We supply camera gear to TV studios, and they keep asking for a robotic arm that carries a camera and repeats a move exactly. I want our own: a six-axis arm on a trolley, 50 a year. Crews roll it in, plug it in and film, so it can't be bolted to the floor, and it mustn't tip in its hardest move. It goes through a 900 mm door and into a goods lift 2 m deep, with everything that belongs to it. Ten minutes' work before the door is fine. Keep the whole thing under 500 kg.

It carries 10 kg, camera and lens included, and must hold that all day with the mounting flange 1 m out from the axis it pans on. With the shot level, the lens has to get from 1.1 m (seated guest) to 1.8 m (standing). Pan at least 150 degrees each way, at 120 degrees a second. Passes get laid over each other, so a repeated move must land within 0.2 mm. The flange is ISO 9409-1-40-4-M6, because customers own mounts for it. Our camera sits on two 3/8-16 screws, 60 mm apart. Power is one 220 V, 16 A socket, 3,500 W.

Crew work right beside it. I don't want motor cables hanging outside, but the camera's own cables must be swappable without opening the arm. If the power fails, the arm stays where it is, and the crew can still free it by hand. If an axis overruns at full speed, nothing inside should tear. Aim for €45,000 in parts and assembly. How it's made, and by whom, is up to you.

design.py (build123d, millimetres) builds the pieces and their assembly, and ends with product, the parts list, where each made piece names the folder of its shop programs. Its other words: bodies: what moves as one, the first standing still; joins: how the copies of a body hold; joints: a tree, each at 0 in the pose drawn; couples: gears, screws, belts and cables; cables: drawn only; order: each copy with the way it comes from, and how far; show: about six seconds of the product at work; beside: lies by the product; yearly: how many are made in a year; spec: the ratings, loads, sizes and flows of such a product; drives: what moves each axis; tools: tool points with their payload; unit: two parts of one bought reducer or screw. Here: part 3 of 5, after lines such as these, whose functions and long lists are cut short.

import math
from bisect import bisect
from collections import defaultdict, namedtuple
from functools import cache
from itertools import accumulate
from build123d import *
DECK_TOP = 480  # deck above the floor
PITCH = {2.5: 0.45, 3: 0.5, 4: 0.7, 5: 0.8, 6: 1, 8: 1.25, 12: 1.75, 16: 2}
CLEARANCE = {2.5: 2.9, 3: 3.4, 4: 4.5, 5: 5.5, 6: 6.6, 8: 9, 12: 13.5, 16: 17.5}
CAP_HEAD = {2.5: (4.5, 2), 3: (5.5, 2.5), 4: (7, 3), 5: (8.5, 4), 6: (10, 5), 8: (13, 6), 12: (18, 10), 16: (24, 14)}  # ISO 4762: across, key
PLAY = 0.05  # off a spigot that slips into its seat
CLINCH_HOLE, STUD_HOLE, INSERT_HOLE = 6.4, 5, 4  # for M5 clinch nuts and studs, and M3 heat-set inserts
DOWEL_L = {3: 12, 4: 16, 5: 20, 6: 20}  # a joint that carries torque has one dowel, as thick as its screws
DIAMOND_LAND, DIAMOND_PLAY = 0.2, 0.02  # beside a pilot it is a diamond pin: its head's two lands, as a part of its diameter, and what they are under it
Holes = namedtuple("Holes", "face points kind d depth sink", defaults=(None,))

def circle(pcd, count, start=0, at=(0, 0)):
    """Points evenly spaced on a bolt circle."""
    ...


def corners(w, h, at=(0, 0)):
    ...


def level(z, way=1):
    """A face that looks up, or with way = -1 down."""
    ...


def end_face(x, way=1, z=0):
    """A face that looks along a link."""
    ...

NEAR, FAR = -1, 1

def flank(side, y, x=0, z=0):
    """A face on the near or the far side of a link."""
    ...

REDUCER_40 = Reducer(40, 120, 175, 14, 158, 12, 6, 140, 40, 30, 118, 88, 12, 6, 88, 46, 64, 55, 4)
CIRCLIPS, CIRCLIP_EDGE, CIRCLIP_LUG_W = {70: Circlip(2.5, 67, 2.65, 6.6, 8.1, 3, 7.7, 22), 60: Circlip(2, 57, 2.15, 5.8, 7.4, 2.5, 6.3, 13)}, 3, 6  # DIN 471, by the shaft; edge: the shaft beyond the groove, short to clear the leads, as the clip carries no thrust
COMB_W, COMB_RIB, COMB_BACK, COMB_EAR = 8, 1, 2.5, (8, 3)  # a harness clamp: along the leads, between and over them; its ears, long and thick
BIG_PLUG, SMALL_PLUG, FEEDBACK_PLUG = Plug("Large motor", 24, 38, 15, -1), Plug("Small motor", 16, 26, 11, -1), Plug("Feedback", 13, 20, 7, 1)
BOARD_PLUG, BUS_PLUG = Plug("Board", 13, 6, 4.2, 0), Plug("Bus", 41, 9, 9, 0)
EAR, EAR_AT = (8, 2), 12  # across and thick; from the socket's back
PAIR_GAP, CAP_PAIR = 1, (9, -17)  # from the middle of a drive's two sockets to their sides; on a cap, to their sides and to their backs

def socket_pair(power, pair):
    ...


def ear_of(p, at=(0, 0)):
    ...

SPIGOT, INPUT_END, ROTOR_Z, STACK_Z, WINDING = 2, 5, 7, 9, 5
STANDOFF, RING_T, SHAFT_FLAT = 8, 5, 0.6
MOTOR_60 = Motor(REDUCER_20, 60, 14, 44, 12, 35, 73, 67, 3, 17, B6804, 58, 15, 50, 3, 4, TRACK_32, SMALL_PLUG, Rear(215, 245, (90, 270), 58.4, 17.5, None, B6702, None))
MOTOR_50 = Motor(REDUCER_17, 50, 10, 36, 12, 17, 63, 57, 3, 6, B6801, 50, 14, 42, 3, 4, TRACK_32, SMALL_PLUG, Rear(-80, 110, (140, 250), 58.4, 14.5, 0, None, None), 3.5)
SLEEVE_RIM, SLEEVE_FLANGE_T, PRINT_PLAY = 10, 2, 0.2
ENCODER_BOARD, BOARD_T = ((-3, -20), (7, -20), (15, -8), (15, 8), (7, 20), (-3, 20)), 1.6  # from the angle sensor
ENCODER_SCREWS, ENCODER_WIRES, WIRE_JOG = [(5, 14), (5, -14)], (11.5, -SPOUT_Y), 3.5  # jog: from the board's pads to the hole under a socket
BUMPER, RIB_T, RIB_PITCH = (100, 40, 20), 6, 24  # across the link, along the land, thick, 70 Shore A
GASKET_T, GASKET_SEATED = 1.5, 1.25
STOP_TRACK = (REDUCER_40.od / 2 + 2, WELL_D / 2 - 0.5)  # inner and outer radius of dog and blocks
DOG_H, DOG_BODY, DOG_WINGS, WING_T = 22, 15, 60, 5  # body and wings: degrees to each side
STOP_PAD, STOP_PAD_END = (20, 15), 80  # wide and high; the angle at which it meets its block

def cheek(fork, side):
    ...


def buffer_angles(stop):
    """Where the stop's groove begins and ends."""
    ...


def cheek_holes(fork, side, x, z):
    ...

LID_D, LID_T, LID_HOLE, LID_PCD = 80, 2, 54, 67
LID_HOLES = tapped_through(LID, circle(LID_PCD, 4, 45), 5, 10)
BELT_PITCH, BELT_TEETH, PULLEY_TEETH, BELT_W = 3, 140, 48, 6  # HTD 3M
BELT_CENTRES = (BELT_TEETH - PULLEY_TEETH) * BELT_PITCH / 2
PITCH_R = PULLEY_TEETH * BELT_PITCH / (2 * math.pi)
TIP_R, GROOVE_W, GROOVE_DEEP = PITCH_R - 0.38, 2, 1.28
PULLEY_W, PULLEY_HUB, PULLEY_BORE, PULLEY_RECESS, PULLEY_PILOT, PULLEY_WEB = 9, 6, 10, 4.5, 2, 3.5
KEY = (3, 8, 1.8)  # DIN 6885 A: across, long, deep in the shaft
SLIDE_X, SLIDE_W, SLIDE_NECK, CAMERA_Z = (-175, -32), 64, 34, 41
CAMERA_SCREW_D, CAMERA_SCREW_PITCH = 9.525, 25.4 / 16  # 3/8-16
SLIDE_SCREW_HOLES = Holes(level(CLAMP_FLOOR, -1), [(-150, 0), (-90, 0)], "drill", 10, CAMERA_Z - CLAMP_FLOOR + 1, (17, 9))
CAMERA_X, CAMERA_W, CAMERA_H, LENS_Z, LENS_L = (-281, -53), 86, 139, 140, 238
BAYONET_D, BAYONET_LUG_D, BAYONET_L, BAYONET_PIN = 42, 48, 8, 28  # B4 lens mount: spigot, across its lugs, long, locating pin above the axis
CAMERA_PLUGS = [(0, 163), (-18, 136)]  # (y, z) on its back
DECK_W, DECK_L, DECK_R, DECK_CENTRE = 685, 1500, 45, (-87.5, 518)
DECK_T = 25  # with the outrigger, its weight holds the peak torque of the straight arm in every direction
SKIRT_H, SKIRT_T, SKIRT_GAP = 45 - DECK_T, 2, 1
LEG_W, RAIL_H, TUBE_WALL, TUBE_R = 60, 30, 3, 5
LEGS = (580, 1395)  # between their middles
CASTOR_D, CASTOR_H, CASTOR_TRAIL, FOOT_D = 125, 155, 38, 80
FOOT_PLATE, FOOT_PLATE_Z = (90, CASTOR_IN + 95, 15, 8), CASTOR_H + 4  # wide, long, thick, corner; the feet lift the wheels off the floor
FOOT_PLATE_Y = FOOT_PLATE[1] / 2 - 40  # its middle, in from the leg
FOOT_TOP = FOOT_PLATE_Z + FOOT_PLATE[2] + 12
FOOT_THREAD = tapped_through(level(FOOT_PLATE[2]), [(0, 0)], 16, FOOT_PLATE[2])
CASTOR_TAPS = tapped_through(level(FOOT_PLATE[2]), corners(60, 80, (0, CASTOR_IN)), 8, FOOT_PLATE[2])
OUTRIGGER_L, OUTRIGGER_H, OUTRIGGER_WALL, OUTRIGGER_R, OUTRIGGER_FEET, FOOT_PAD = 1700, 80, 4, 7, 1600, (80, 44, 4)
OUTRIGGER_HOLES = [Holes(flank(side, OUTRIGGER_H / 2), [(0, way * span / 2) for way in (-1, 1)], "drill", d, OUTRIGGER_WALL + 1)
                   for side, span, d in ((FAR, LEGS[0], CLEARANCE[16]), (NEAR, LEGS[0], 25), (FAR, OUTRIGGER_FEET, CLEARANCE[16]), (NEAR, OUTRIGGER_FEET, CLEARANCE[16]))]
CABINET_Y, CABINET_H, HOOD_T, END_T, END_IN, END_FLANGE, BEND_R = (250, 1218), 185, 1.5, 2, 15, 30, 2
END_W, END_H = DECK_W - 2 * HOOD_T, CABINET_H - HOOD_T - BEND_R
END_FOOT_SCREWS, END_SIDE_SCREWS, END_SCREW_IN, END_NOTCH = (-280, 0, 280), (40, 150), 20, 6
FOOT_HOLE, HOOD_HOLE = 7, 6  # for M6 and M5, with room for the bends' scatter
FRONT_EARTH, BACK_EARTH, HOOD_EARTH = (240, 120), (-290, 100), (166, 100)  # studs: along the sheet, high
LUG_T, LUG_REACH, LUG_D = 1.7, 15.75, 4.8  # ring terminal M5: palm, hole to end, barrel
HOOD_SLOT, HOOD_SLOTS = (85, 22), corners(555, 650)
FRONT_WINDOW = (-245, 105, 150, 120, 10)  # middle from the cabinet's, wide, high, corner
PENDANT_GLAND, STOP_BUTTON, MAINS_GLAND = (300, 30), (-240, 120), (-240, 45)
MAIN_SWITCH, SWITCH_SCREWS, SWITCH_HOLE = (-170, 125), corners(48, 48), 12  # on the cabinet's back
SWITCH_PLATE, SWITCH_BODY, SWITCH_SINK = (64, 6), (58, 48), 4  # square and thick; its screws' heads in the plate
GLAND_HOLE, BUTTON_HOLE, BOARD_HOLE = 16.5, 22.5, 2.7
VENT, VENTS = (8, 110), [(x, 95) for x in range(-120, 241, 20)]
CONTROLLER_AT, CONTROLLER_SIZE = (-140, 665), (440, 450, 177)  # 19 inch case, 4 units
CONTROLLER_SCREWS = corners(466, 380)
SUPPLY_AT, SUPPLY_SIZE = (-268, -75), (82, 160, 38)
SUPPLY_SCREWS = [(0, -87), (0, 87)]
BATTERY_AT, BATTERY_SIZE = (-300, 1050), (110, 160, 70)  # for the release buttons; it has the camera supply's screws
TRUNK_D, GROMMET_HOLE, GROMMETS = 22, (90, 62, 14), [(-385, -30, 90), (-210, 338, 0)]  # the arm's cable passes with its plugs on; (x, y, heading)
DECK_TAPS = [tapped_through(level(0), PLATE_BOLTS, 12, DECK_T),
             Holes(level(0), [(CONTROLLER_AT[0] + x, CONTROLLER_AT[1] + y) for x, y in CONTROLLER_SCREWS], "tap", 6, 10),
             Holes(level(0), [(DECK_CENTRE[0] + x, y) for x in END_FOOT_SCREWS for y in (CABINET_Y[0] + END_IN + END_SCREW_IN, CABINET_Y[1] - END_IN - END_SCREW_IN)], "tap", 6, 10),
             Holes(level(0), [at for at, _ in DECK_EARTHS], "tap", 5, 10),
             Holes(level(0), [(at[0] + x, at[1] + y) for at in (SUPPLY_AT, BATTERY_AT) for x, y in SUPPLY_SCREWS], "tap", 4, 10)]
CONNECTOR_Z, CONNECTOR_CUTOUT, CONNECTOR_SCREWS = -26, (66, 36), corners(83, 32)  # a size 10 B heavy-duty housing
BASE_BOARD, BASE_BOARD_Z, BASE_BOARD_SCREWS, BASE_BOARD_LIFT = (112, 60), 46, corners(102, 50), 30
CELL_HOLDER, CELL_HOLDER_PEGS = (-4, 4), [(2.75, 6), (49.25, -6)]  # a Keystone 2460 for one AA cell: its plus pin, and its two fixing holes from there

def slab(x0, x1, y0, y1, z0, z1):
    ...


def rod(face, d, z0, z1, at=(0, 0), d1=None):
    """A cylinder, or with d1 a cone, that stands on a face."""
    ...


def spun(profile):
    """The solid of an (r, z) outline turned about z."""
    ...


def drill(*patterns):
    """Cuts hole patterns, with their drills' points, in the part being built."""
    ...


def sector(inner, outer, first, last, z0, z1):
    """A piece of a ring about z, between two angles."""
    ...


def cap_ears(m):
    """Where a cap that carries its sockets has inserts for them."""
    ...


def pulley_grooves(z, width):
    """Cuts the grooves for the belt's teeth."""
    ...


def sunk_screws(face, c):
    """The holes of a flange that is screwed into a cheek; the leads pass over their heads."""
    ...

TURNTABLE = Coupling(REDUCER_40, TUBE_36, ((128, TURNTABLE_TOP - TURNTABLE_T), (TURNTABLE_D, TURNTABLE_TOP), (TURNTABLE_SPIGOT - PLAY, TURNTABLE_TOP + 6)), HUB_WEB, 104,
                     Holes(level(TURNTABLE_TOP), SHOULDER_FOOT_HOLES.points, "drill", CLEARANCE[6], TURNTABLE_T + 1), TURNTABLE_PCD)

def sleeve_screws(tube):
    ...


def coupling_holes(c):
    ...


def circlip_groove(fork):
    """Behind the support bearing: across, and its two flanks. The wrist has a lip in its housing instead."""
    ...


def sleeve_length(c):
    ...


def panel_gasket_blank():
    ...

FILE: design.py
@cache
def make_panel_gasket():
    with BuildPart() as gasket:
        extrude(panel_gasket_blank(), GASKET_T)
    return gasket.part


def bumper_blank():
    with BuildSketch(mode=Mode.PRIVATE) as blank:
        RectangleRounded(*BUMPER[:2], 8)
    return blank.sketch


@cache
def make_bumper():
    with BuildPart() as bumper:
        extrude(bumper_blank(), BUMPER[2])
    return bumper.part


def elbow_lid_blank():
    with BuildSketch(mode=Mode.PRIVATE) as blank:
        Circle(LID_D / 2)
        with Locations(*LID_HOLES.points):
            Circle(CLEARANCE[5] / 2, mode=Mode.SUBTRACT)
    return blank.sketch


@cache
def make_elbow_lid():
    with BuildPart() as lid:
        extrude(elbow_lid_blank(), LID_T)
    return lid.part


def deck_blank():
    with BuildSketch(mode=Mode.PRIVATE) as blank:
        with Locations(DECK_CENTRE):
            RectangleRounded(DECK_W, DECK_L, DECK_R)
        with Locations(*(Pos(x, y) * Rot(0, 0, turn) for x, y, turn in GROMMETS)):
            RectangleRounded(*GROMMET_HOLE, mode=Mode.SUBTRACT)
    return blank.sketch


@cache
def make_deck():
    with BuildPart() as deck:
        extrude(deck_blank(), -DECK_T)
        drill(*DECK_TAPS)
    return deck.part


@cache
def make_skirt():
    """Half of the band under the deck's edge."""
    with BuildPart() as skirt:
        with BuildSketch():
            RectangleRounded(DECK_W, DECK_L, DECK_R)
            RectangleRounded(DECK_W - 2 * SKIRT_T, DECK_L - 2 * SKIRT_T, DECK_R - SKIRT_T, mode=Mode.SUBTRACT)
        extrude(amount=-SKIRT_H)
        split(bisect_by=Plane.XZ.offset(SKIRT_GAP / 2))
    return skirt.part


LEG_L, LONG_RAIL_L, CROSS_RAIL_L = DECK_TOP - DECK_T - FOOT_PLATE_Z - FOOT_PLATE[2], LEGS[1] - LEG_W, LEGS[0] - LEG_W


def box_tube(w, h, length, wall=TUBE_WALL, r=TUBE_R):
    with BuildPart() as tube:
        with BuildSketch():
            RectangleRounded(w, h, r)
            RectangleRounded(w - 2 * wall, h - 2 * wall, r - wall, mode=Mode.SUBTRACT)
        extrude(amount=length / 2, both=True)
    return tube.part


@cache
def make_leg():
    return box_tube(LEG_W, LEG_W, LEG_L)


@cache
def make_long_rail():
    return box_tube(LEG_W, RAIL_H, LONG_RAIL_L)


@cache
def make_cross_rail():
    return box_tube(LEG_W, RAIL_H, CROSS_RAIL_L)


@cache
def make_outrigger():
    with BuildPart() as beam:
        add(box_tube(LEG_W, OUTRIGGER_H, OUTRIGGER_L, OUTRIGGER_WALL, OUTRIGGER_R))
        drill(*OUTRIGGER_HOLES)
    return beam.part


def foot_pad_blank():
    with BuildSketch(mode=Mode.PRIVATE) as blank:
        RectangleRounded(*FOOT_PAD)
    return blank.sketch


@cache
def make_foot_pad():
    with BuildPart() as pad:
        extrude(foot_pad_blank(), FOOT_PLATE[2])
        drill(FOOT_THREAD)
    return pad.part


def foot_plate_blank():
    width, length, _, corner = FOOT_PLATE
    with BuildSketch(mode=Mode.PRIVATE) as blank:
        with Locations((0, FOOT_PLATE_Y)):
            RectangleRounded(width, length, corner)
    return blank.sketch


@cache
def make_foot_plate():
    with BuildPart() as plate:
        extrude(foot_plate_blank(), FOOT_PLATE[2])
        drill(FOOT_THREAD, CASTOR_TAPS)
    return plate.part


def channel(plane, w, h, t):
    """A bent U on a plane: its back lies on y = 0, its legs reach y = h."""
    with BuildSketch(plane) as u:
        with Locations((0, h)):
            RectangleRounded(w, 2 * h, BEND_R + t)
            RectangleRounded(w - 2 * t, 2 * h - 2 * t, BEND_R, mode=Mode.SUBTRACT)
            Rectangle(w, h, align=(Align.CENTER, Align.MIN), mode=Mode.SUBTRACT)
    return u.sketch


CABINET_L = CABINET_Y[1] - CABINET_Y[0]
HOOD_SCREWS = [(way * (CABINET_L / 2 - END_IN - END_SCREW_IN), z) for way in (-1, 1) for z in END_SIDE_SCREWS]


@cache
def make_cabinet_hood():
    with BuildPart() as hood:
        extrude(channel(Plane((0, 0, CABINET_H), (1, 0, 0), (0, 1, 0)), DECK_W, CABINET_H, HOOD_T), CABINET_L / 2, both=True)
        with BuildSketch(level(CABINET_H)):
            with Locations(*HOOD_SLOTS):
                SlotOverall(*HOOD_SLOT)
        extrude(amount=-HOOD_T, mode=Mode.SUBTRACT)
        with BuildSketch(Plane.YZ):
            with Locations(*HOOD_SCREWS):
                Circle(HOOD_HOLE / 2)
        extrude(amount=DECK_W, both=True, mode=Mode.SUBTRACT)
        with BuildSketch(Plane.YZ):
            with Locations(HOOD_EARTH):
                Circle(STUD_HOLE / 2)
        extrude(amount=DECK_W, mode=Mode.SUBTRACT)
    return hood.part


END_NUT_HOLES = [Holes(end_face(way * END_W / 2, way), [(END_SCREW_IN, way * z) for z in END_SIDE_SCREWS], "drill", CLINCH_HOLE, END_T + 1) for way in (-1, 1)]


def cabinet_end(openings):
    """A panel on y = 0, with its foot and both sides folded toward +y."""
    inner = END_W / 2 - END_NOTCH
    with BuildPart() as panel:
        extrude(channel(Plane.XY.offset(END_NOTCH), END_W, END_FLANGE, END_T), END_H - END_NOTCH)
        with BuildSketch(Plane.YZ):
            with Locations((END_FLANGE, END_FLANGE)):
                RectangleRounded(2 * END_FLANGE, 2 * END_FLANGE, BEND_R + END_T)
                RectangleRounded(2 * (END_FLANGE - END_T), 2 * (END_FLANGE - END_T), BEND_R, mode=Mode.SUBTRACT)
            Rectangle(END_FLANGE, END_NOTCH, align=Align.MIN, mode=Mode.INTERSECT)
        extrude(amount=inner, both=True)
        extrude(Plane.XZ * openings, -END_T, mode=Mode.SUBTRACT)
        with Locations(*((x, END_SCREW_IN, END_T) for x in END_FOOT_SCREWS)):
            Hole(FOOT_HOLE / 2, END_T)
        drill(*END_NUT_HOLES)
    return panel.part


def front_openings():
    with BuildSketch(mode=Mode.PRIVATE) as openings:
        with Locations(FRONT_WINDOW[:2]):
            RectangleRounded(*FRONT_WINDOW[2:])
        with Locations(PENDANT_GLAND):
            Circle(GLAND_HOLE / 2)
        with Locations(FRONT_EARTH):
            Circle(STUD_HOLE / 2)
    return openings.sketch


def back_openings():
    with BuildSketch(mode=Mode.PRIVATE) as openings:
        with Locations(*VENTS):
            SlotOverall(VENT[1], VENT[0], rotation=90)
        with Locations(STOP_BUTTON):
            Circle(BUTTON_HOLE / 2)
        with Locations(MAINS_GLAND):
            Circle(GLAND_HOLE / 2)
        with Locations(MAIN_SWITCH):
            Circle(SWITCH_HOLE / 2)
            with Locations(*SWITCH_SCREWS):
                Circle(CLEARANCE[4] / 2)
        with Locations(BACK_EARTH):
            Circle(STUD_HOLE / 2)
    return openings.sketch


@cache
def make_cabinet_front():
    return cabinet_end(front_openings())


@cache
def make_cabinet_back():
    return cabinet_end(back_openings())


# ================================================================ Boards
def bare_board(outline, screws, pegs=()):
    with BuildPart() as board:
        with BuildSketch():
            Polygon(*outline, align=None)
            with Locations(*screws, *pegs):
                Circle(BOARD_HOLE / 2, mode=Mode.SUBTRACT)
        extrude(amount=BOARD_T)
    return board.part

@cache
def make_encoder_board():
    return bare_board(ENCODER_BOARD, ENCODER_SCREWS)


@cache
def make_base_board():
    return bare_board(corners(*BASE_BOARD), BASE_BOARD_SCREWS, [(CELL_HOLDER[0] + x, CELL_HOLDER[1] + y) for x, y in CELL_HOLDER_PEGS])


# ================================================================ Bought parts
def ring(outer, inner, z0, z1):
    return spun([(inner / 2, z0), (outer / 2, z0), (outer / 2, z1), (inner / 2, z1)])


def plain_holes(face, points, d, depth, mode=Mode.SUBTRACT):
    add([rod(face, d, -depth, 0, at) for at in points], mode=mode)


@cache
def make_screw(m, length):
    """ISO 4762"""
    head, key = CAP_HEAD[m]
    with BuildPart() as screw:
        add(spun([(0, -length), (0.4 * m, -length), (m / 2, 0.1 * m - length), (m / 2, 0), (head / 2, 0), (head / 2, 0.9 * m), (head / 2 - 0.1 * m, m), (0, m)]))
        with BuildSketch(level(m)):
            RegularPolygon(key / 2, 6, major_radius=False)
        extrude(amount=-0.55 * m, mode=Mode.SUBTRACT)
    return screw.part


OUTPUT_SCREW, OUTPUT_WASHER = (6, 20), (12, 1.6)


@cache
def make_output_screw():
    """Class 12.9, with a captive washer, whose underside is at z = 0."""
    with BuildPart() as screw:
        add([Pos(0, 0, OUTPUT_WASHER[1]) * make_screw(*OUTPUT_SCREW), rod(Plane.XY, OUTPUT_WASHER[0], 0, OUTPUT_WASHER[1])])
    return screw.part


@cache
def make_set_screw(m, length):
    """ISO 4026"""
    with BuildPart() as screw:
        add(spun([(0, -length), (0.38 * m, -length), (m / 2, 0.12 * m - length), (m / 2, 0), (0, 0)]))
        with BuildSketch():
            RegularPolygon(m / 4, 6, major_radius=False)
        extrude(amount=-0.7 * m, mode=Mode.SUBTRACT)
    return screw.part


@cache
def make_insert():
    with BuildPart() as insert:
        add(ring(INSERT_HOLE, 3, -4, 0))
    return insert.part


@cache
def make_stop_pad():
    """A straight bar, as it lies bent against the well's wall."""
    (wide, high), half = STOP_PAD, (STOP_PAD_END - DOG_BODY) / 2
    with BuildPart() as pad:
        add(sector(STOP_TRACK[1] - wide, STOP_TRACK[1], -half, half, 0, high))
    return pad.part


@cache
def make_circlip(shaft):
    """DIN 471, as it sits in its groove."""
    c = CIRCLIPS[shaft]
    inner, across = c.groove / 2, (c.gap + CIRCLIP_LUG_W) / 2
    with BuildPart() as clip:
        with BuildSketch():
            with Locations((0, 0.2 * c.wide)):
                Circle(inner + 0.8 * c.wide)
            Rectangle(c.gap + 2 * CIRCLIP_LUG_W, shaft, align=(Align.CENTER, Align.MAX))
            Circle(inner + c.lug, mode=Mode.INTERSECT)
            Circle(inner, mode=Mode.SUBTRACT)
            Rectangle(c.gap, shaft, align=(Align.CENTER, Align.MAX), mode=Mode.SUBTRACT)
            with Locations(*((way * across, -inner - c.lug / 2) for way in (-1, 1))):
                Circle(c.hole / 2, mode=Mode.SUBTRACT)
        extrude(amount=c.thick)
    return clip.part


@cache
def make_sleeve(outer, inner, length):
    """Washers."""
    with BuildPart() as sleeve:
        add(ring(outer, inner, 0, length))
    return sleeve.part


@cache
def make_buffer(d, high):
    with BuildPart() as buffer:
        add(rod(Plane.XY, d, 0, high))
    return buffer.part


@cache
def make_dowel(d, length):
    """ISO 2338, and the hardened ISO 8734"""
    with BuildPart() as pin:
        add(rod(Plane.XY, d, 0, length))
        chamfer(pin.edges().filter_by(GeomType.CIRCLE), 0.06 * d)
    return pin.part


@cache
def make_diamond_pin(d, length):
    """The head, its lower half, is relieved along x: it clocks a piece, and leaves the centring to the pilot."""
    land, head = DIAMOND_LAND * d / 2, length / 2 + 0.5
    with BuildPart() as pin:
        add([rod(Plane.XY, d - DIAMOND_PLAY, 0, head), rod(Plane.XY, d, head, length)])
        ends = pin.edges().filter_by(GeomType.CIRCLE).group_by(Axis.Z)
        chamfer(ends[0] + ends[-1], 0.06 * d)
        with BuildSketch():
            Circle(d)
            Polygon((d / 3, 0), (land, d / 2), (-land, d / 2), (-d / 3, 0), (-land, -d / 2), (land, -d / 2), mode=Mode.SUBTRACT)
        extrude(amount=head, mode=Mode.SUBTRACT)
    return pin.part


@cache
def make_bearing_ring(b, inner):
    """The row of balls goes with the outer ring, and runs in the groove of the inner one."""
    high = (b.od - b.bore) / 2
    between, pitch_r, ball_r = b.bore + 2 * high / 3, (b.bore + high) / 2, 0.28 * high
    with BuildPart() as race:
        add(ring(between, b.bore, 0, b.width) if inner else ring(b.od, between + 0.1, 0, b.width))
        chamfer(race.edges().filter_by(GeomType.CIRCLE), 0.25)
        if not inner:  # seals
            add([ring(b.od - 2 * high / 3, between, z - 0.4, z + 0.4) for z in (0, b.width)], mode=Mode.SUBTRACT)
        with Locations((0, 0, b.width / 2)):
            Torus(pitch_r, ball_r + 0.03 * inner, mode=Mode.SUBTRACT if inner else Mode.ADD)
    return race.part


OUTPUT_PROUD, SEAL_W, SEAL_T = 4, 4, 4  # the output stands out of its housing, through a lip seal


@cache
def make_reducer_housing(m):
    """Case, circular spline and the outer ring of the crossed roller bearing."""
    r = m.reducer
    top, bore_r = r.top - OUTPUT_PROUD, r.bore / 2 + 3.3
    with BuildPart() as case:
        add(spun([(r.in_d / 2 + 0.3, -r.depth - SPIGOT), (m.od / 2 - 0.5, -r.depth - SPIGOT), (m.od / 2, 0.5 - r.depth - SPIGOT), (m.od / 2, -r.depth), (r.body / 2 - 0.6, -r.depth),
                  ((r.body - PLAY) / 2, 0.6 - r.depth), ((r.body - PLAY) / 2, 0), (r.od / 2, 0), (r.od / 2, r.flange), ((r.body - PLAY) / 2, r.flange), ((r.body - PLAY) / 2, top - 0.6), (r.body / 2 - 0.6, top),
                  (r.out_d / 2 + SEAL_W - 1, top), (r.out_d / 2 + SEAL_W - 1, top - SEAL_T), (r.out_d / 2 + 0.3, top - SEAL_T), (r.out_d / 2 + 0.3, 2), (bore_r, 2),
                  (bore_r, 8.3 - r.depth), (r.in_d / 2 + 0.3, 8.3 - r.depth)]))
        plain_holes(level(r.flange), circle(r.pcd, r.n, 180 / r.n), CLEARANCE[r.m], r.flange)
        plain_holes(level(-r.depth, -1), m.ties, m.tie_m, 3 * m.tie_m)
    return case.part


@cache
def make_reducer_seal(r):
    top = r.top - OUTPUT_PROUD
    with BuildPart() as seal:
        add(spun([(r.out_d / 2, top - SEAL_T + 0.5), (r.out_d / 2 + 1.5, top - 1), (r.out_d / 2 + 1.8, top - SEAL_T), (r.out_d / 2 + SEAL_W - 1, top - SEAL_T),
                  (r.out_d / 2 + SEAL_W - 1, top), (r.out_d / 2 + 0.8, top)]))
    return seal.part


@cache
def make_reducer_output(r):
    """Flexspline and the inner ring of the crossed roller bearing; it turns against the input."""
    with BuildPart() as disc:
        add(ring(r.out_d - PLAY, r.bore + 6.6, 2.3, r.top))
        chamfer(disc.edges().filter_by(GeomType.CIRCLE), 0.5)
        plain_holes(level(r.top), circle(r.out_pcd, r.out_n) + circle(r.dowel_pcd, 1, 180 / r.out_n), r.out_m, 2.4 * r.out_m)
    return disc.part


@cache
def make_wave_generator(r):
    end = -r.depth - INPUT_END
    with BuildPart() as shaft:
        add([ring(r.bore + 6, r.bore, end, r.top - 1), ring(r.in_d - PLAY, r.bore, end, 8 - r.depth)])
        plain_holes(level(end, -1), circle(r.in_pcd, 6), r.in_m, 11)
    return shaft.part


def stator_slots(m):
    """The slots between the teeth."""
    inner, outer = m.gap / 2 + 1.8, m.od / 2 - 3.6
    slot = Face(Wire.make_polygon([(r, way * 1.5 * r / m.slots, m.stack_z) for r, way in ((inner, -1), (outer, -1), (outer, 1), (inner, 1))]))
    return [Solid.extrude(slot, (0, 0, m.stack)).rotate(Axis.Z, 360 * k / m.slots) for k in range(m.slots)]


@cache
def make_stator(m):
    with BuildPart() as stack:
        add(ring(m.od, m.gap, m.stack_z, m.stack_z + m.stack))
        chamfer(stack.edges().filter_by(GeomType.CIRCLE).group_by(SortBy.RADIUS)[-1], 0.5)
        add(stator_slots(m), mode=Mode.SUBTRACT)
    return stack.part


@cache
def make_windings(m):
    with BuildPart() as coils:
        add([ring(m.od - 6, m.gap + 2.6, z, z + WINDING) for z in (m.stack_z - WINDING, m.stack_z + m.stack)])
        ends = coils.edges().filter_by(GeomType.CIRCLE).group_by(Axis.Z)
        chamfer(ends[0] + ends[-1], 1)
        add(stator_slots(m))
    return coils.part


@cache
def make_rotor(m):
    with BuildPart() as rotor:
        add(ring(m.gap - 1.2, m.rotor_bore, m.rotor_z, m.rotor_end))
        chamfer(rotor.edges().filter_by(GeomType.CIRCLE).group_by(SortBy.RADIUS)[0], 0.5)
        with Locations((0, 0, (m.rotor_z + m.rotor_end) / 2)):
            with PolarLocations(m.gap / 2 - 0.6, m.poles):  # between the magnets
                Box(3, 0.6, m.stack + 4, mode=Mode.SUBTRACT)
    return rotor.part


def standoff_points(m):
    return [(m.board_x + x, y) for x, y in ENCODER_SCREWS]


@cache
def make_brake_body(m):
    """Friction flange, armature and coil, round the slot for the disc."""
    hub = m.bearing.bore + 7
    with BuildPart() as body:
        add(ring(m.brake_d, hub + 0.6, m.back, m.brake_back))
        add([ring(m.brake_pcd - 11, hub, m.back + 2.4, m.back + 5.6), ring(m.brake_d + 1, m.brake_d - 2, m.back + 7.5, m.back + 8)], mode=Mode.SUBTRACT)
        back = level(m.brake_back)
        plain_holes(back, m.brake_screws + m.earth, CLEARANCE[m.brake_m], m.brake_l)
        plain_holes(back, [m.lead], m.lead_d, m.brake_l)
        plain_holes(back, standoff_points(m), 2.5, 5.5)
        plain_holes(back, m.cap_screws, 3, 8.2)
    return body.part


def d_bore(m, z0, z1):
    """Cuts the bore that fits a shaft's tail and its flat."""
    add(rod(Plane.XY, m.bearing.bore, z0, z1) - slab(m.bearing.bore / 2 - SHAFT_FLAT + 0.02, 40, -20, 20, z0, z1), mode=Mode.SUBTRACT)


@cache
def make_brake_disc(m):
    with BuildPart() as disc:
        add([rod(Plane.XY, m.bearing.bore + 7, m.back + 1, m.brake_back - 1), rod(Plane.XY, m.brake_pcd - 12, m.back + 2.5, m.back + 5.5)])
        d_bore(m, m.back, m.brake_back)
    return disc.part


def ring_rim(m):
    return end_face(m.ring_d / 2, 1, m.tail - RING_T / 2)


@cache
def make_pole_ring(m):
    with BuildPart() as poles:
        add(rod(Plane.XY, m.ring_d, m.tail - RING_T, m.tail))
        d_bore(m, m.brake_back, m.tail)
        plain_holes(ring_rim(m), [(0, 0)], 3, (m.ring_d - m.bearing.bore) / 2 + 1)  # for the set screw, on the flat
    return poles.part


@cache
def make_standoff(length, stud):
    """M2.5, male and female."""
    with BuildPart() as post:
        with BuildSketch():
            RegularPolygon(2.25, 6, major_radius=False)
        extrude(amount=length)
        add(rod(Plane.XY, 2.5, -stud, 0))
        plain_holes(level(length), [(0, 0)], 2.5, 5.5)
    return post.part


@cache
def make_socket(p):
    """A keyed socket; its plug's latch lies on its top."""
    with BuildPart() as socket:
        add(slab(-p.wide / 2, p.wide / 2, 0, p.long, 0, p.high))
        add(slab(1 - p.wide / 2, p.wide / 2 - 1, p.long / 2, p.long, 1, p.high - 1), mode=Mode.SUBTRACT)
        add(slab(-1, 1, p.long / 2, p.long, p.high - 1, p.high - 0.4), mode=Mode.SUBTRACT)  # keyway
        if p.lug:
            with BuildSketch():
                with Locations(ear_of(p)):
                    Rectangle(EAR[0], EAR[0])
                    Circle(CLEARANCE[3] / 2, mode=Mode.SUBTRACT)
            extrude(amount=EAR[1])
    return socket.part


@cache
def make_plug(p):
    with BuildPart() as plug:
        add([slab(1 - p.wide / 2, p.wide / 2 - 1, p.long / 2, p.long, 1, p.high - 1), slab(-p.wide / 2, p.wide / 2, p.long, 1.5 * p.long, 0.5, p.high),
             slab(-1, 1, p.long / 2, p.long, p.high - 1, p.high - 0.4), slab(-2, 2, 0.8 * p.long, 1.3 * p.long, p.high, p.high + 1)])  # nose, cord grip, key, latch
    return plug.part


@cache
def make_pulley():
    top = PULLEY_HUB + PULLEY_W
    with BuildPart() as pulley:
        add(rod(Plane.XY, 2 * TIP_R, PULLEY_HUB, top))
        pulley_grooves(PULLEY_HUB, PULLEY_W)
        add([rod(Plane.XY, 2 * PULLEY_BORE, 0, PULLEY_HUB), *(rod(Plane.XY, 50, z, z + 1) for z in (PULLEY_HUB, top - 1))])  # hub and flanges
        add([rod(Plane.XY, PULLEY_BORE, 0, top), rod(Plane.XY, 16, top - PULLEY_RECESS, top), slab(0, PULLEY_BORE / 2 + 1.4, -KEY[0] / 2, KEY[0] / 2, 0, top)], mode=Mode.SUBTRACT)
    return pulley.part


@cache
def make_key():
    with BuildPart() as key:
        with BuildSketch():
            SlotOverall(KEY[1], KEY[0])
        extrude(amount=KEY[0])
    return key.part


@cache
def make_belt():
    """Drawn to the tips of its teeth on the straight runs, and to the pulleys' rims round them."""
    with BuildPart() as belt:
        with BuildSketch():
            SlotCenterToCenter(BELT_CENTRES, 2 * (PITCH_R + 0.8))
            SlotCenterToCenter(BELT_CENTRES, 2 * TIP_R, mode=Mode.SUBTRACT)
            with GridLocations(BELT_PITCH, 2 * (PITCH_R - 0.85), int(BELT_CENTRES / BELT_PITCH) - 7, 2):
                Rectangle(1.6, 1.3)
        extrude(amount=BELT_W / 2, both=True)
    return belt.part


@cache
def make_blanking_plug(d, wall):
    """Rubber; its lip springs out behind the wall."""
    r = d / 2
    with BuildPart() as plug:
        add(spun([(0, 2), (r + 3, 2), (r + 4, 0), (r + 0.2, 0), (r + 0.2, -wall), (r + 1.5, -wall), (r - 1, -wall - 3), (r - 4, -wall - 3), (r - 4, 0), (0, 0)]))
    return plug.part


@cache
def make_tube_plug():
    """The outrigger's end lies on z = 0."""
    with BuildPart() as plug:
        with BuildSketch():
            RectangleRounded(LEG_W, OUTRIGGER_H, OUTRIGGER_R)
        extrude(amount=5)
        chamfer(plug.edges().group_by(Axis.Z)[-1], 2)
        with BuildSketch():
            RectangleRounded(LEG_W - 2 * OUTRIGGER_WALL + 0.06, OUTRIGGER_H - 2 * OUTRIGGER_WALL + 0.06, OUTRIGGER_R - OUTRIGGER_WALL)
            RectangleRounded(LEG_W - 2 * OUTRIGGER_WALL - 4, OUTRIGGER_H - 2 * OUTRIGGER_WALL - 4, 1, mode=Mode.SUBTRACT)
        extrude(amount=-15)
    return plug.part


@cache
def make_grommet():
    """Slit from one end to its bore, so that it goes round a finished cable."""
    w, length, r = GROMMET_HOLE
    with BuildPart() as grommet:
        for z, over, thick in ((0, 5, 3), (0, 0.2, -DECK_T), (-DECK_T, 1.5, -3)):
            with BuildSketch(level(z)):
                RectangleRounded(w + 2 * over, length + 2 * over, r + over)
            extrude(amount=thick)
        with BuildSketch(level(-4)):
            RectangleRounded(w - 8, length - 8, r - 4)
        extrude(amount=-DECK_T, mode=Mode.SUBTRACT)
        Hole(TRUNK_D / 2 + 0.5)
        add(slab(0, w, -0.2, 0.2, -DECK_T - 3, 3), mode=Mode.SUBTRACT)
    return grommet.part


@cache
def make_window_edging():
    """A rubber U strip round the cabinet's window."""
    w, h, r = FRONT_WINDOW[2:]
    with BuildPart() as strip:
        for z, over, thick in ((0, 5, 1.5), (0, 0.1, -END_T), (-END_T, 5, -1.5)):
            with BuildSketch(level(z)):
                RectangleRounded(w + 2 * over, h + 2 * over, r + over)
                RectangleRounded(w - 4, h - 4, r - 2, mode=Mode.SUBTRACT)
            extrude(amount=thick)
    return strip.part


@cache
def make_clinch_nut():
    with BuildPart() as nut:
        add([ring(8.7, 5, 0, 2), ring(CLINCH_HOLE, 5, -0.9, 0)])
    return nut.part


@cache
def make_earth_stud():
    """A flush-head clinch stud, M5 x 10."""
    with BuildPart() as stud:
        add(spun([(0, 0), (STUD_HOLE / 2, 0), (STUD_HOLE / 2, 9.4), (1.9, 10), (0, 10)]))
    return stud.part


@cache
def make_earth_lug():
    """A ring terminal; its wire leaves along x."""
    with BuildPart() as lug:
        with BuildSketch():
            Circle(4.25)
            Polygon((0, -4.25), (4.25, -4.25), (10, -1), (10, 1), (4.25, 4.25), (0, 4.25), align=None)
            Circle(2.65, mode=Mode.SUBTRACT)
        extrude(amount=LUG_T)
        add(rod(end_face(LUG_REACH, 1, LUG_D / 2), LUG_D, -7, 0))
    return lug.part


MOTOR_LUG_T, MOTOR_LUG_REACH, MOTOR_WASHER_T = 0.8, 9, 0.5


@cache
def make_motor_lug(m):
    """A small ring terminal; its wire leaves along x."""
    with BuildPart() as lug:
        with BuildSketch():
            Circle(CAP_HEAD[m][0] / 2 + 0.25)
            Rectangle(MOTOR_LUG_REACH, 2.4, align=(Align.MIN, Align.CENTER))
            Circle(m / 2 + 0.15, mode=Mode.SUBTRACT)
        extrude(amount=MOTOR_LUG_T)
        add(rod(end_face(MOTOR_LUG_REACH, 1, 1.6), 3, -4, 0))
    return lug.part


@cache
def make_release_button():
    with BuildPart() as button:
        add(spun([(0, 3.5), (4.5, 3.5), (4.5, 1.5), (6.5, 1.5), (7, 0), (6, 0), (6, -12), (5, -12), (5, -18), (0, -18)]))
        add([slab(x - 0.25, x + 0.25, -1.4, 1.4, -23, -18) for x in (-2.5, 2.5)])  # tabs
    return button.part


@cache
def make_mains_plug():
    """CEE 7/7; its cord leaves along z."""
    with BuildPart() as plug:
        add(spun([(0, 0), (18.4, 0), (18.4, 17.5), (19.75, 17.5), (19.75, 30), (8, 53), (0, 53)]))
        add([rod(Plane.XY, 4.8, -19, 0, (x, 0)) for x in (-9.5, 9.5)])
    return plug.part


CLIP_T = 1.6


def clip_middle(d):
    """Where a clip holds its bundle: beside the screw, and over the seat."""
    return d / 2 + 9, d / 2 + 2


@cache
def make_cable_clip(d):
    """A rubber-lined P-clip; its screw stands at the origin, the bundle runs along x."""
    reach, high = clip_middle(d)
    with BuildPart() as clip:
        with BuildSketch(Plane.YZ):
            with Locations((reach, high)):
                Circle(high)
            Polygon((-6, 0), (reach, 0), (reach, CLIP_T), (-6, CLIP_T), align=None)
            with Locations((reach, high)):
                Circle(d / 2 + 0.2, mode=Mode.SUBTRACT)
        extrude(amount=6, both=True)
        plain_holes(level(CLIP_T), [(0, 0)], 5.3, CLIP_T)
    return clip.part


@cache
def make_connector_housing():
    """Bulkhead housing with its insert, which reaches in through the panel."""
    with BuildPart() as housing:
        with BuildSketch():
            RectangleRounded(93, 43, 4)
            with Locations(*CONNECTOR_SCREWS):
                Circle(CLEARANCE[4] / 2, mode=Mode.SUBTRACT)
        extrude(amount=4)
        with BuildSketch():
            RectangleRounded(73, 43, 6)
        extrude(amount=27)
        add(slab(-30, 30, -16, 16, -18, 0))
    return housing.part


@cache
def make_connector_hood():
    with BuildPart() as hood:
        for z, w, h in ((27, 73, 47), (66, 73, 47), (86, 52, 44)):
            with BuildSketch(level(z)):
                RectangleRounded(w, h, 8)
        loft(ruled=True)
        with BuildSketch(level(86)):  # gland
            RegularPolygon(18, 6, major_radius=False)
        extrude(amount=14)
        add(rod(Plane.XY, 33, 100, 114, d1=26))
        add([slab(-40, 40, way * 25.5 - 2, way * 25.5 + 2, 12, 40) for way in (-1, 1)])  # locking levers
    return hood.part


@cache
def make_camera():
    (back, front), top = CAMERA_X, CAMERA_Z + CAMERA_H
    with BuildPart() as camera:
        with BuildSketch(Plane.XZ):
            Polygon((back + 35, CAMERA_Z), (front, CAMERA_Z), (front, top), (back + 6, top), (back, top - 8), (back, CAMERA_Z + 22), align=None)
        extrude(amount=CAMERA_W / 2, both=True)
        chamfer([e for f in camera.faces().filter_by(Axis.Y) for e in f.edges()], 5)
        for side in (NEAR, FAR):  # seams of the side panels
            with BuildSketch(flank(side, CAMERA_W / 2, (back + front) / 2 + 6, CAMERA_Z + CAMERA_H / 2)):
                RectangleRounded(front - back - 40, CAMERA_H - 32, 6)
                RectangleRounded(front - back - 42.4, CAMERA_H - 34.4, 5, mode=Mode.SUBTRACT)
            extrude(amount=-1, mode=Mode.SUBTRACT)
        add(slab(back + 25, front - 12, -14, 14, top, top + 5))  # accessory rail
        add([rod(level(top), 12, 0, 22, (front - 8, 26)), rod(end_face(front - 8, 1, top + 26), 14, -8, 34, (26, 0))])  # lens socket and plug
        add(rod(end_face(front, 1, LENS_Z), 66, 0, 12))  # B4 bayonet
        for d, end in ((BAYONET_D, 0), (BAYONET_LUG_D, -BAYONET_L / 2)):  # the lens's lugs lock behind the ring
            add(rod(end_face(front + 12, 1, LENS_Z), d, -BAYONET_L, end), mode=Mode.SUBTRACT)
        add(rod(end_face(front + 12, 1, LENS_Z + BAYONET_PIN), 3, -4, 0), mode=Mode.SUBTRACT)
        for (y, z), d, length in zip(CAMERA_PLUGS, (15, 11), (62, 40)):
            add([rod(end_face(back, -1), d, 0, length / 2, (y, -z)), rod(end_face(back, -1), d - 2, length / 2, length, (y, -z), d - 6)])
        plain_holes(level(CAMERA_Z, -1), SLIDE_SCREW_HOLES.points, CAMERA_SCREW_D, 10)
    return camera.part


@cache
def make_lens():
    """From the bayonet forward: back focus, iris, zoom and focus rings, and the hood."""
    length = LENS_L - 12
    barrel = [(BAYONET_D / 2, -BAYONET_L), (BAYONET_D / 2, 0), (32, 0), (32, 14), (36, 16), (36, 40), (34, 40), (34, 44), (38, 44), (38, 62), (36, 62), (36, 66), (39, 66), (39, 108), (37, 108), (37, 114),
              (40, 114), (40, 146), (42, 150), (45, 158), (45, length - 16), (47, length - 14), (47, length), (42, length), (40, length - 12)]
    with BuildPart() as lens:
        add(spun([(0, -BAYONET_L), *barrel, (0, length - 6)]))
        with BuildSketch(level(-BAYONET_L)):  # three lugs
            with PolarLocations(BAYONET_D / 2, 3):
                Rectangle(12, 18)
            Circle(BAYONET_LUG_D / 2, mode=Mode.INTERSECT)
        extrude(amount=BAYONET_L / 2)
        add(rod(Plane.XY, 3, -3, 0, (-BAYONET_PIN, 0)))
        with Locations((0, 0, 182)):
            with PolarLocations(45, 36):  # grip of the focus ring
                Box(2, 2.5, 40, mode=Mode.SUBTRACT)
        with BuildSketch(level(28)):  # servo unit
            with Locations((33, -8)):
                RectangleRounded(50, 72, 16)
        extrude(amount=86)
        add([rod(flank(FAR, 0, 40, z), 16, -50, 0) for z in (50, 88)])  # its knobs
    return lens.part


@cache
def make_camera_screw():
    with BuildPart() as screw:
        add([rod(Plane.XY, 16, 0, 5), rod(Plane.XY, CAMERA_SCREW_D, -16, 0)])
        add(slab(-8, 8, -1, 1, 3, 5), mode=Mode.SUBTRACT)
    return screw.part


@cache
def make_castor():
    """The plate's top lies on z = 0."""
    with BuildPart() as castor:
        with BuildSketch():
            RectangleRounded(85, 100, 8)
            with GridLocations(60, 80, 2, 2):
                Circle(4.5, mode=Mode.SUBTRACT)
        extrude(amount=-3)
        add(rod(Plane.XY, 64, -16, -3))
        axle = CASTOR_D / 2 - CASTOR_H
        with BuildSketch(Plane.YZ):  # fork
            Polygon((-26, -16), (CASTOR_TRAIL - 14, axle - 8), (CASTOR_TRAIL + 10, axle - 8), (CASTOR_TRAIL + 10, axle + 8), (30, -16), align=None)
        extrude(amount=23, both=True)
        add(slab(-20, 20, -40, 60, -CASTOR_H, -20), mode=Mode.SUBTRACT)
        add([rod(end_face(0, 1, axle), d, -half, half, (CASTOR_TRAIL, 0)) for d, half in ((CASTOR_D, 18.5), (14, 23))])  # wheel and axle
    return castor.part


@cache
def make_levelling_foot():
    r = FOOT_D / 2
    with BuildPart() as foot:
        add(spun([(0, 0), (r - 2, 0), (r - 2, 4), (r, 4), (r, 9), (16, 20), (8, 24), (8, FOOT_TOP), (0, FOOT_TOP)]))  # on a rubber pad
        with BuildSketch(level(24)):
            RegularPolygon(11, 6, major_radius=False)
        extrude(amount=12)
    return foot.part


@cache
def make_nut(m, flats, high):
    with BuildPart() as nut:
        with BuildSketch():
            RegularPolygon(flats / 2, 6, major_radius=False)
            Circle(m / 2, mode=Mode.SUBTRACT)
        extrude(amount=high)
    return nut.part


def cased_unit(size, ears, screws, m):
    """A sheet steel case on a foot that reaches ears further."""
    w, length, h = size
    with BuildPart() as case:
        add([slab(-w / 2, w / 2, -length / 2, length / 2, 0, h), slab(-w / 2 - ears[0], w / 2 + ears[0], -length / 2 - ears[1], length / 2 + ears[1], 0, 2)])
        plain_holes(level(2), screws, CLEARANCE[m], 2)
    return case.part


@cache
def make_controller():
    w, length, h = CONTROLLER_SIZE
    with BuildPart() as controller:
        add(cased_unit(CONTROLLER_SIZE, (22, 0), CONTROLLER_SCREWS, 6))
        add([slab(x - 36, x + 36, -length / 2 - 30, -length / 2, z - 22, z + 22) for x, z in ((-150, 120), (-50, 120))])  # plugs for arm and camera
        add(rod(flank(NEAR, length / 2, 170, 40), 24, 0, 30))  # for the pendant
        add([rod(flank(FAR, length / 2, 152.5, z), d, 0, 30) for z, d in ((100, 16), (45, 22))])  # glands for stop button and mains
        with Locations((90, -length / 2, 110)):
            with GridLocations(12, 1, 14, 1):  # air inlet
                Box(5, 4, 90, mode=Mode.SUBTRACT)
    return controller.part


@cache
def make_camera_supply():
    w, length, h = SUPPLY_SIZE
    with BuildPart() as supply:
        add(cased_unit(SUPPLY_SIZE, (0, 14), SUPPLY_SCREWS, 4))
        with Locations((0, -10, h)):
            with GridLocations(12, 22, 6, 5):
                Box(5, 15, 3, mode=Mode.SUBTRACT)
        with Locations((0, length / 2 - 10, h)):
            with GridLocations(14, 1, 5, 1):  # terminals
                Cylinder(4, 6)
    return supply.part


@cache
def make_release_battery():
    return cased_unit(BATTERY_SIZE, (0, 14), SUPPLY_SCREWS, 4)


@cache
def make_pendant():
    with BuildPart() as pendant:
        with BuildSketch():
            RectangleRounded(250, 300, 85)
        extrude(amount=70)
        fillet(pendant.edges().group_by(Axis.Z)[0] + pendant.edges().group_by(Axis.Z)[-1], 24)
        with BuildSketch(level(70)):  # screen
            with Locations((15, 0)):
                RectangleRounded(125, 185, 6)
        extrude(amount=-4, mode=Mode.SUBTRACT)
        add([rod(level(70), 22, -5, 12, (-75, 50)), rod(level(70), 38, 12, 24, (-75, 50), 32)])  # stop button
        add([rod(level(70), 14, -3, 2, (-75, y)) for y in (0, -25, -50)])
    return pendant.part


@cache
def make_panel_fitting(hole, head, bore, inside):
    """A gland or a button that its own nut holds in the cabinet's sheet."""
    with BuildPart() as fitting:
        add(spun([(bore / 2, -inside), (hole / 2 - 0.25, -inside), (hole / 2 - 0.25, 0), (hole / 2 + 3, 0), (hole / 2 + 3, 12), (head / 2, 12), (head / 2, 20), (head / 2 - 5, 26), (bore / 2, 26)]))
    return fitting.part


@cache
def make_main_switch():
    """The contact block, which lies behind the sheet; z = 0 is the sheet's inside."""
    square, deep = SWITCH_BODY
    with BuildPart() as block:
        with BuildSketch():
            RectangleRounded(square, square, 4)
        extrude(amount=-deep)
        with Locations((0, 0, -0.6 * deep), (0, 0, -0.85 * deep)):
            with GridLocations(square, square / 2, 2, 2):  # terminals
                Box(9, 11, 10, mode=Mode.SUBTRACT)
        plain_holes(level(0), SWITCH_SCREWS, 4, 12)
        plain_holes(level(0), [(0, 0)], 8, 8)
    return block.part


@cache
def make_main_switch_handle():
    """Plate, collar and grip; a padlock goes through the collar when it is off."""
    square, thick = SWITCH_PLATE
    with BuildPart() as handle:
        with BuildSketch():
            RectangleRounded(square, square, 3)
        extrude(amount=thick)
        add([rod(Plane.XY, 50, thick, thick + 12), rod(Plane.XY, 7.8, -END_T - 6, 0)])
        with BuildSketch(level(thick)):
            SlotOverall(44, 11)
        extrude(amount=26, taper=3)
        add(rod(end_face(0, 1, thick + 7), 7, -square, square, (19, 0)), mode=Mode.SUBTRACT)
        drill(Holes(level(thick), SWITCH_SCREWS, "drill", CLEARANCE[4], thick + 1, (8, SWITCH_SINK)))
    return handle.part


# ================================================================ Where each copy sits, in the order of assembly
PLACES, BODIES, BOUGHT, JOINS, ORDER = defaultdict(list), defaultdict(list), {}, [], []
MOTORS, MESHES, TRUNNIONS, SOCKETS = {}, {}, {}, {}  # by axis, and by lead
FLIP = Rot(180, 0, 0)
DECK = Pos(0, 0, DECK_TOP)


def heading(place, way=(0, 0, 1)):
    """A direction of a frame, in the product."""
    return [round(v, 5) for v in (place * Pos(*way)).position - place.position]


def spot(place, *point):
    return [round(v, 2) for v in (place * Pos(*point or (0, 0, 0))).position]


def copy(body, piece, place):
    PLACES[piece].append(place)
    BODIES[body].append(f"{piece}-{len(PLACES[piece])}")
    return BODIES[body][-1]


def step(steps, names, way, travel):
    steps.append({"put": names, "from": way, "travel": travel} if steps else {"put": names})
    return names


def put(steps, body, piece, place, way=(0, 0, 1), travel=60):
    """One copy, which comes from that way of its own frame."""
    return step(steps, [copy(body, piece, place)], heading(place, way), travel)[0]


def put_all(steps, body, piece, place, points, travel=60):
    """A copy at each point of a face."""
    return step(steps, [copy(body, piece, place * Pos(*point)) for point in points], heading(place), travel)


def put_unit(steps, parts, way, travel=60):
    """The parts (body, piece, place) of one bought unit."""
    return step(steps, [copy(*part) for part in parts], way, travel)


def put_group(steps, name, inner, way, travel):
    steps += [{"group": name, "steps": inner}, {"put": ["@" + name], "from": way, "travel": travel}]


def screws(steps, body, m, length, place, points, travel=0):
    """Cap screws whose heads bear on z = 0 of place. Those in metal joints of the arm and the camera mount go in with thread locker."""
    BOUGHT[f"Screw M{m}x{length}"] = {"bought": f"ISO4762 M{m}x{length}", "finish": "steel" if m == 12 else "blackened steel"}
    return put_all(steps, body, f"Screw M{m}x{length}", place, points, length + 5 + travel)


def screws_in(steps, body, length, frame, holes, grip):
    """Screws for a pattern of tapped holes, through grip."""
    return screws(steps, body, holes.d, length, frame * holes.face.offset(grip).location, holes.points)


def threads(face, points, m, depth, male=False, pitch=None):
    return [{"male": male, "d": m, "pitch": pitch or PITCH[m], "from": spot(face.location, *p, 0), "to": spot(face.location, *p, -depth)} for p in points]


def buy(piece, name, material, finish, grams, **more):
    BOUGHT[piece] = {"bought": name, "material": material, "finish": finish, "grams": round(grams, 1), **more}
    return piece


def hardened_pin(d, length):
    return buy(f"Stop pin {d}x{length}", f"hardened dowel pin {d} m6 x {length}, steel, ISO 8734", "hardened steel", "steel", d * d * length / 162)


def diamond_pin(piece, d, length):
    return buy(piece, f"hardened and ground diamond dowel pin {d} m6 x {length}, steel, relieved head f7", "hardened steel", "steel", d * d * length / 200)


def dowel(steps, body, holder, frame, holes, way=1):
    """Presses a diamond pin into holder, so that its head lies in the face of holes, with its lands along the bolt circle."""
    d, (x, y) = round(holes.d), holes.points[0]
    length = DOWEL_L[d]
    place = frame * holes.face.location * Pos(x, y, -length / 2) * Rot(0, 0, math.degrees(math.atan2(y, x)))
    JOINS.append([put(steps, body, diamond_pin(f"Dowel {d}x{length}", d, length), place, (0, 0, way), length + 5), holder, "press"])


def output_dowel(r):
    return Holes(level(0), circle(r.dowel_pcd, 1, 180 / r.out_n), "ream", r.out_m, 0)


def bearing(steps, b, place, inner_body, outer_body, way):
    rings = [(inner_body, f"Bearing {b.name} inner ring"), (outer_body, f"Bearing {b.name} outer ring")]
    for (_, piece), share in zip(rings, (0.35, 0.65)):
        buy(piece, f"ball bearing {b.name}-2RS, {b.bore} x {b.od} x {b.width}", "bearing steel", "steel", b.grams * share)
    return put_unit(steps, [(body, piece, place) for body, piece in rings], heading(place, way))


CONNECTORS = {BIG_PLUG: "keyed latching 6-way power connector, 5.7 mm pitch, 600 V 23 A", SMALL_PLUG: "keyed latching 6-way power connector, 4.2 mm pitch, 600 V 9 A",
              FEEDBACK_PLUG: "keyed latching 8-way signal connector, 2 mm pitch", BOARD_PLUG: "keyed latching 8-way board connector JST GH, 1.25 mm pitch",
              BUS_PLUG: "keyed 26-way box header with its ribbon plug, 2.54 mm pitch"}


def connector(steps, body, p, place):
    parts = [(body, buy(f"{p.name} {half}", CONNECTORS[p], "PA6", "ivory plastic", p.wide * p.long * p.high / 1500), place) for half in ("socket", "plug")]
    return put_unit(steps, parts, heading(place), 20)[0]

def drive_sockets(steps, axis, body, place, power, pair, length=8):
    """A drive's two sockets, each screwed down by its ear."""
    sockets = socket_pair(power, pair)
    for kind, (p, at) in zip("PF", sockets):
        connector(steps, body, p, place * Pos(*at))
        SOCKETS[f"{kind}{axis}"] = (body, place * Pos(*at, p.high / 2), p)
    screws(steps, body, 3, length, place * Pos(0, 0, EAR[1]), [ear_of(*socket) for socket in sockets])


def clamp_leads(body, comb, axis_frame, kind="harness clamp"):
    """A harness clamp or a fairlead, on leads that have been threaded; they run along x of the frame."""
    place = axis_frame * Pos(comb.reach, 0)
    put(ORDER, body, f"{comb.name} {kind}", place, travel=30)
    screws(ORDER, body, 3, 8, place * Pos(0, 0, COMB_EAR[1]), comb.screws)


def inserts(steps, body, holder, place, points):
    BOUGHT["Insert"] = {"bought": "INSERT M3x4"}
    JOINS.extend([insert, holder, "press"] for insert in put_all(steps, body, "Insert", place, points, 10))


# Motor by stator size: torque all day in N m, watts, grams of stator and rotor, brake's N m and grams. Reducer by size: kind, rated N m, grams
MOTOR_DATA = {115: (4.9, 1500, 1250, 330, 5, 900), 90: (2.4, 750, 520, 190, 2.5, 520), 60: (0.66, 200, 150, 55, 0.7, 200), 50: (0.34, 100, 80, 28, 0.4, 130)}
REDUCER_DATA = {40: ("high-torque hollow", 382, 7440), 32: ("hollow", 137, 4100), 20: ("hollow", 34, 1150), 17: ("hollow", 16, 1000)}


def motor_lug(m):
    return Pos(*m.earth[0], m.brake_back) * Rot(0, 0, m.rear.earth - 100)


def motor(steps, axis, m, body, place, shaft):
    """From the rotor on: rotor, bearing, housing with stator, brake, earth lug and encoder."""
    torque, watts, stator_g, rotor_g, brake_nm, brake_g = MOTOR_DATA[m.od]
    name, spinning = f"frameless servo motor {m.od} x {m.stack}, 220 V {watts} W, {torque} N m at 3000 rpm", f"rotor {axis}"
    rotor = put(steps, spinning, buy(f"Motor rotor {m.od}", name, "steel ring with neodymium magnets", "nickel", rotor_g), place, travel=90)
    race, _ = bearing(steps, m.bearing, place * Pos(0, 0, m.wall), spinning, body, (0, 0, 1))
    inner = []
    housing = put(inner, body, f"Motor housing {m.od}", place)
    stator, _ = put_unit(inner, [(body, buy(f"Motor stator {m.od}", name, "laminated silicon steel", "steel", 0.65 * stator_g), place),
                                 (body, buy(f"Motor windings {m.od}", name, "copper, potted", "copper", 0.35 * stator_g), place)], heading(place, (0, 0, -1)))
    put_group(steps, f"stator {axis}", inner, heading(place), 100)
    screws(steps, body, m.tie_m, {115: 65, 90: 55, 60: 45, 50: 45}[m.od], place * Pos(0, 0, m.back), m.ties)
    name = f"spring-applied brake {brake_nm} N m, 24 V, bore {m.bearing.bore}, {m.brake_d} x {m.brake_l}"
    buy(f"Brake {m.brake_d} body", name, "mild steel S235", "zinc steel", 0.9 * brake_g,
        threads=threads(level(m.brake_back), standoff_points(m), 2.5, 5.5) + threads(level(m.brake_back), m.cap_screws, 3, 8.2))
    buy(f"Brake {m.brake_d} disc", name, "steel hub with linings", "black linings", 0.1 * brake_g)
    put_unit(steps, [(body, f"Brake {m.brake_d} body", place), (spinning, f"Brake {m.brake_d} disc", place)], heading(place), 40)
    back, lug = place * Pos(0, 0, m.brake_back), place * motor_lug(m)
    screws(steps, body, m.brake_m, 25 if m.brake_m == 4 else 20, back, m.brake_screws)
    put(steps, body, buy(f"Earth lug M{m.brake_m}", f"bare ring terminal 1 mm2, M{m.brake_m}", "tinned copper", "nickel", 0.5), lug, travel=15)
    put(steps, body, buy(f"Toothed washer M{m.brake_m}", f"toothed lock washer DIN 6797 A M{m.brake_m}", "spring steel", "zinc steel", 0.1), lug * Pos(0, 0, MOTOR_LUG_T), travel=15)
    screws(steps, body, m.brake_m, 20 if m is MOTOR_50 else 25, lug * Pos(0, 0, MOTOR_LUG_T + MOTOR_WASHER_T), [(0, 0)])
    flat = m.bearing.bore / 2 - SHAFT_FLAT
    put(steps, spinning, buy(f"Encoder ring {m.ring_d}x{m.bearing.bore}", f"magnetic encoder pole ring {m.ring_d}, bore {m.bearing.bore}, two tracks, 1.5 mm poles", "steel with magnet rubber", "black steel",
                             (m.ring_d**2 - m.bearing.bore**2) / 40, threads=threads(ring_rim(m), [(0, 0)], 3, m.ring_d / 2 - flat)), place, travel=20)
    BOUGHT["Set screw"] = {"bought": "ISO4026 M3x6", "finish": "blackened steel"}
    put(steps, spinning, "Set screw", place * ring_rim(m).offset(flat + 6 - m.ring_d / 2).location, travel=20)
    buy("Encoder standoff", "hexagon standoff M2.5 x 8, male and female", "brass", "brass", 1, threads=threads(level(0), [(0, 0)], 2.5, 4, True) + threads(level(STANDOFF), [(0, 0)], 2.5, 5.5))
    put_all(steps, body, "Encoder standoff", back, standoff_points(m), 15)
    put(steps, body, "Encoder board", back * Pos(m.board_x, 0, STANDOFF), travel=20)
    screws(steps, body, 2.5, 6, back * Pos(m.board_x, 0, STANDOFF + BOARD_T), ENCODER_SCREWS)
    JOINS.extend([[rotor, shaft, "glue"], [stator, housing, "glue"], [race, shaft, "press"]])
    MOTORS[axis] = (stator, rotor, place, body, m)


def shut_motor(steps, axis, sleeved=None):
    """The encoder's cap and what it carries. sleeved: the body whose cable sleeve runs in it."""
    *_, place, body, m = MOTORS[axis]
    rear, back, top, inner = m.rear, place * Pos(0, 0, m.brake_back), place * Pos(0, 0, m.cap_top), []
    cap = put(inner, body, f"Encoder cap {m.od}", back)
    if sleeved:
        JOINS.append([bearing(inner, rear.guide, top * Pos(0, 0, -1 - rear.guide.width), sleeved, body, (0, 0, -1))[1], cap, "glue"])
    if axis not in (1, 6):
        inserts(inner, body, cap, top, cap_ears(m) + m.comb_screws)
    if len(inner) > 1:
        put_group(steps, f"cap {axis}", inner, heading(place), 30)
    else:
        step(steps, [cap], heading(place), 30)
    screws(steps, body, 3, 25 if m is MOTOR_60 else 20, top, m.cap_screws)
    if cap_ears(m):
        drive_sockets(steps, axis, body, top, m.plug, CAP_PAIR, 6)


def cap_mouth(axis, turn=180):
    """The top of a drive's cap; x points to where the leads go."""
    *_, place, _, m = MOTORS[axis]
    return place * Pos(0, 0, m.cap_top) * Rot(0, 0, turn)


def reducer(axis, m, body, driven, spinning, seat, output):
    """The parts of a strain wave unit. output: the frame of the output's face."""
    r = m.reducer
    kind, rated, grams = REDUCER_DATA[r.size]
    name = f"strain wave reducer, {kind} unit {r.size} with crossed roller bearing and two input bearings, {r.ratio} to 1, {rated} N m"
    parts = [copy(body, buy(f"Reducer {r.size} housing", name, "alloy steel", "grey steel", 0.73 * grams, threads=threads(level(-r.depth, -1), m.ties, m.tie_m, 3 * m.tie_m)), seat),
             copy(body, buy(f"Reducer {r.size} lip seal", name, "rubber NBR", "black rubber", r.out_d / 10), seat),
             copy(driven, buy(f"Reducer {r.size} output bearing", name, "bearing steel", "bright steel", 0.22 * grams,
                              threads=threads(level(r.top), circle(r.out_pcd, r.out_n), r.out_m, 2.4 * r.out_m)), output * Pos(0, 0, -r.top)),
             copy(spinning, buy(f"Reducer {r.size} wave generator", name, "alloy steel", "bright steel", 0.05 * grams,
                                threads=threads(level(-r.depth - INPUT_END, -1), circle(r.in_pcd, 6), r.in_m, 11)), seat)]
    MESHES[axis] = parts[:1:-1]
    return parts


def drive(steps, axis, m, body, driven, seat, output, travel):
    """A drive is built on its reducer, slid into its link tail first and screwed down."""
    r, spinning = m.reducer, f"rotor {axis}"
    inner, place = [{"put": reducer(axis, m, body, driven, spinning, seat, output)}], seat * Pos(0, 0, -r.depth) * FLIP
    shaft = put(inner, spinning, f"Rotor shaft {m.od}", place, travel=20)
    screws(inner, spinning, r.in_m, {115: 45, 90: 35, 60: 25, 50: 8}[m.od], place * Pos(0, 0, m.heads), circle(r.in_pcd, 6))
    motor(inner, axis, m, body, place, shaft)
    shut_motor(inner, axis, m.rear.guide and driven)
    put_group(steps, f"drive {axis}", inner, heading(seat), travel)
    screws(steps, body, r.m, {40: 25, 32: 20, 20: 16, 17: 12}[r.size], seat * Pos(0, 0, r.flange), circle(r.pcd, r.n, 180 / r.n))


def dowelled(steps, piece, c, body, output, frame, link_dowel, way):
    """A coupling with its two dowels, for the reducer and for the link."""
    inner = []
    hub = put(inner, body, piece, output)
    dowel(inner, body, hub, output, output_dowel(c.reducer))
    dowel(inner, body, hub, frame, link_dowel)
    put_group(steps, piece.lower(), inner, heading(output, (0, 0, way)), 60)


def couple(steps, body, c, output):
    """Screws a coupling to its reducer, and the cable sleeve to the coupling."""
    web, points = output * Pos(0, 0, c.web), coupling_holes(c)["reducer screws"].points
    if c.reducer is REDUCER_40:  # at 13 kN each they hold 1030 N m by friction, and the washers spread that on the aluminium
        m, length = OUTPUT_SCREW
        put_all(steps, body, buy("Output screw", f"socket head screw M{m} x {length}, class 12.9, with captive washer", "alloy steel", "blackened steel", 8,
                                 threads=threads(level(0), [(0, 0)], m, length - OUTPUT_WASHER[1], True)), web, points, length + 5)
    else:
        screws(steps, body, c.reducer.out_m, 2 * c.web, web, points)
    put(steps, body, f"Cable sleeve {c.tube.d}", web, travel=sleeve_length(c) + 10)
    if c is not TURNTABLE:  # there the clamp stand's screws hold it
        screws(steps, body, 3, 8, web * Pos(0, 0, SLEEVE_FLANGE_T), sleeve_screws(c.tube))


def cheek_screws(body, frame, fork, side, hinge):
    c = cheek(fork, side)
    screws_in(ORDER, body, {6: 20, 5: 16, 3: 10}[c.m], frame, cheek_holes(fork, side, *hinge), c.flange_t - sunk_screws(None, c).sink[1])


def support(piece, fork, casting, body, carried, frame, hinge, axis):
    """Pushes a trunnion, with its bearing on, through the far cheek; the own leads of the drive beyond it come out through its bore."""
    place, inner, b, stop = frame * flank(FAR, fork.pad, *hinge).location, [], fork.bearing, fork.stop
    top, seat = place * Pos(0, 0, fork.far.flange_t), place * Pos(0, 0, fork.link - fork.pad - b.width)
    pin = put(inner, body, piece, place)
    JOINS.append([bearing(inner, b, seat, body, carried, (0, 0, -1))[0], pin, "press"])
    if circlip_groove(fork):
        c = CIRCLIPS[b.bore]
        buy(f"Circlip {b.bore}", f"shaft circlip DIN 471 {b.bore} x {c.thick}, groove {c.groove} x {c.slot}", "spring steel", "blackened steel", c.grams, flexible=True)
        JOINS.append([put(inner, body, f"Circlip {b.bore}", seat * FLIP, travel=20), pin, "snap"])
    put_group(ORDER, piece.lower(), inner, heading(place), 70)
    cheek_screws(body, frame, fork, FAR, hinge)
    if stop:
        JOINS.append([put(ORDER, body, hardened_pin(stop.pin, stop.long), top * Pos(*circle(2 * stop.r, 1, stop.at)[0], -stop.long), travel=40), casting, "press"])
    TRUNNIONS[axis] = (fork, body, top * Rot(0, 0, fork.sockets))


def plug_in(axis, sunk=0):
    """Clamps a drive's own leads on the trunnion, and screws their sockets down behind the clamp."""
    fork, body, top = TRUNNIONS[axis]
    clamp_leads(body, fork.comb, top)
    drive_sockets(ORDER, axis, body, top * Pos(0, 0, -sunk) * Rot(0, 0, -90), fork.plug, (PAIR_GAP, fork.backs))


def bumpers(steps, body, link, frame, lands):
    JOINS.extend([put(steps, body, "Bumper", frame * face.location, travel=25), link, "glue"] for face in lands)


def buffered(steps, body, piece, frame, fork):
    """A link, with a buffer bonded at each end of its stop groove."""
    stop, link = fork.stop, put(steps, body, piece, frame)
    d = stop.pin + 1
    buy(f"Buffer {d}", f"polyurethane buffer {d} x {stop.deep}, 90 Shore A", "polyurethane", "yellow plastic", d * d * stop.deep / 1000)
    ends = [circle(2 * stop.r, 1, angle)[0] for angle in buffer_angles(stop)]
    JOINS.extend([pad, link, "glue"] for pad in put_all(steps, body, f"Buffer {d}", frame * flank(FAR, fork.link - stop.deep).location, ends, 15))
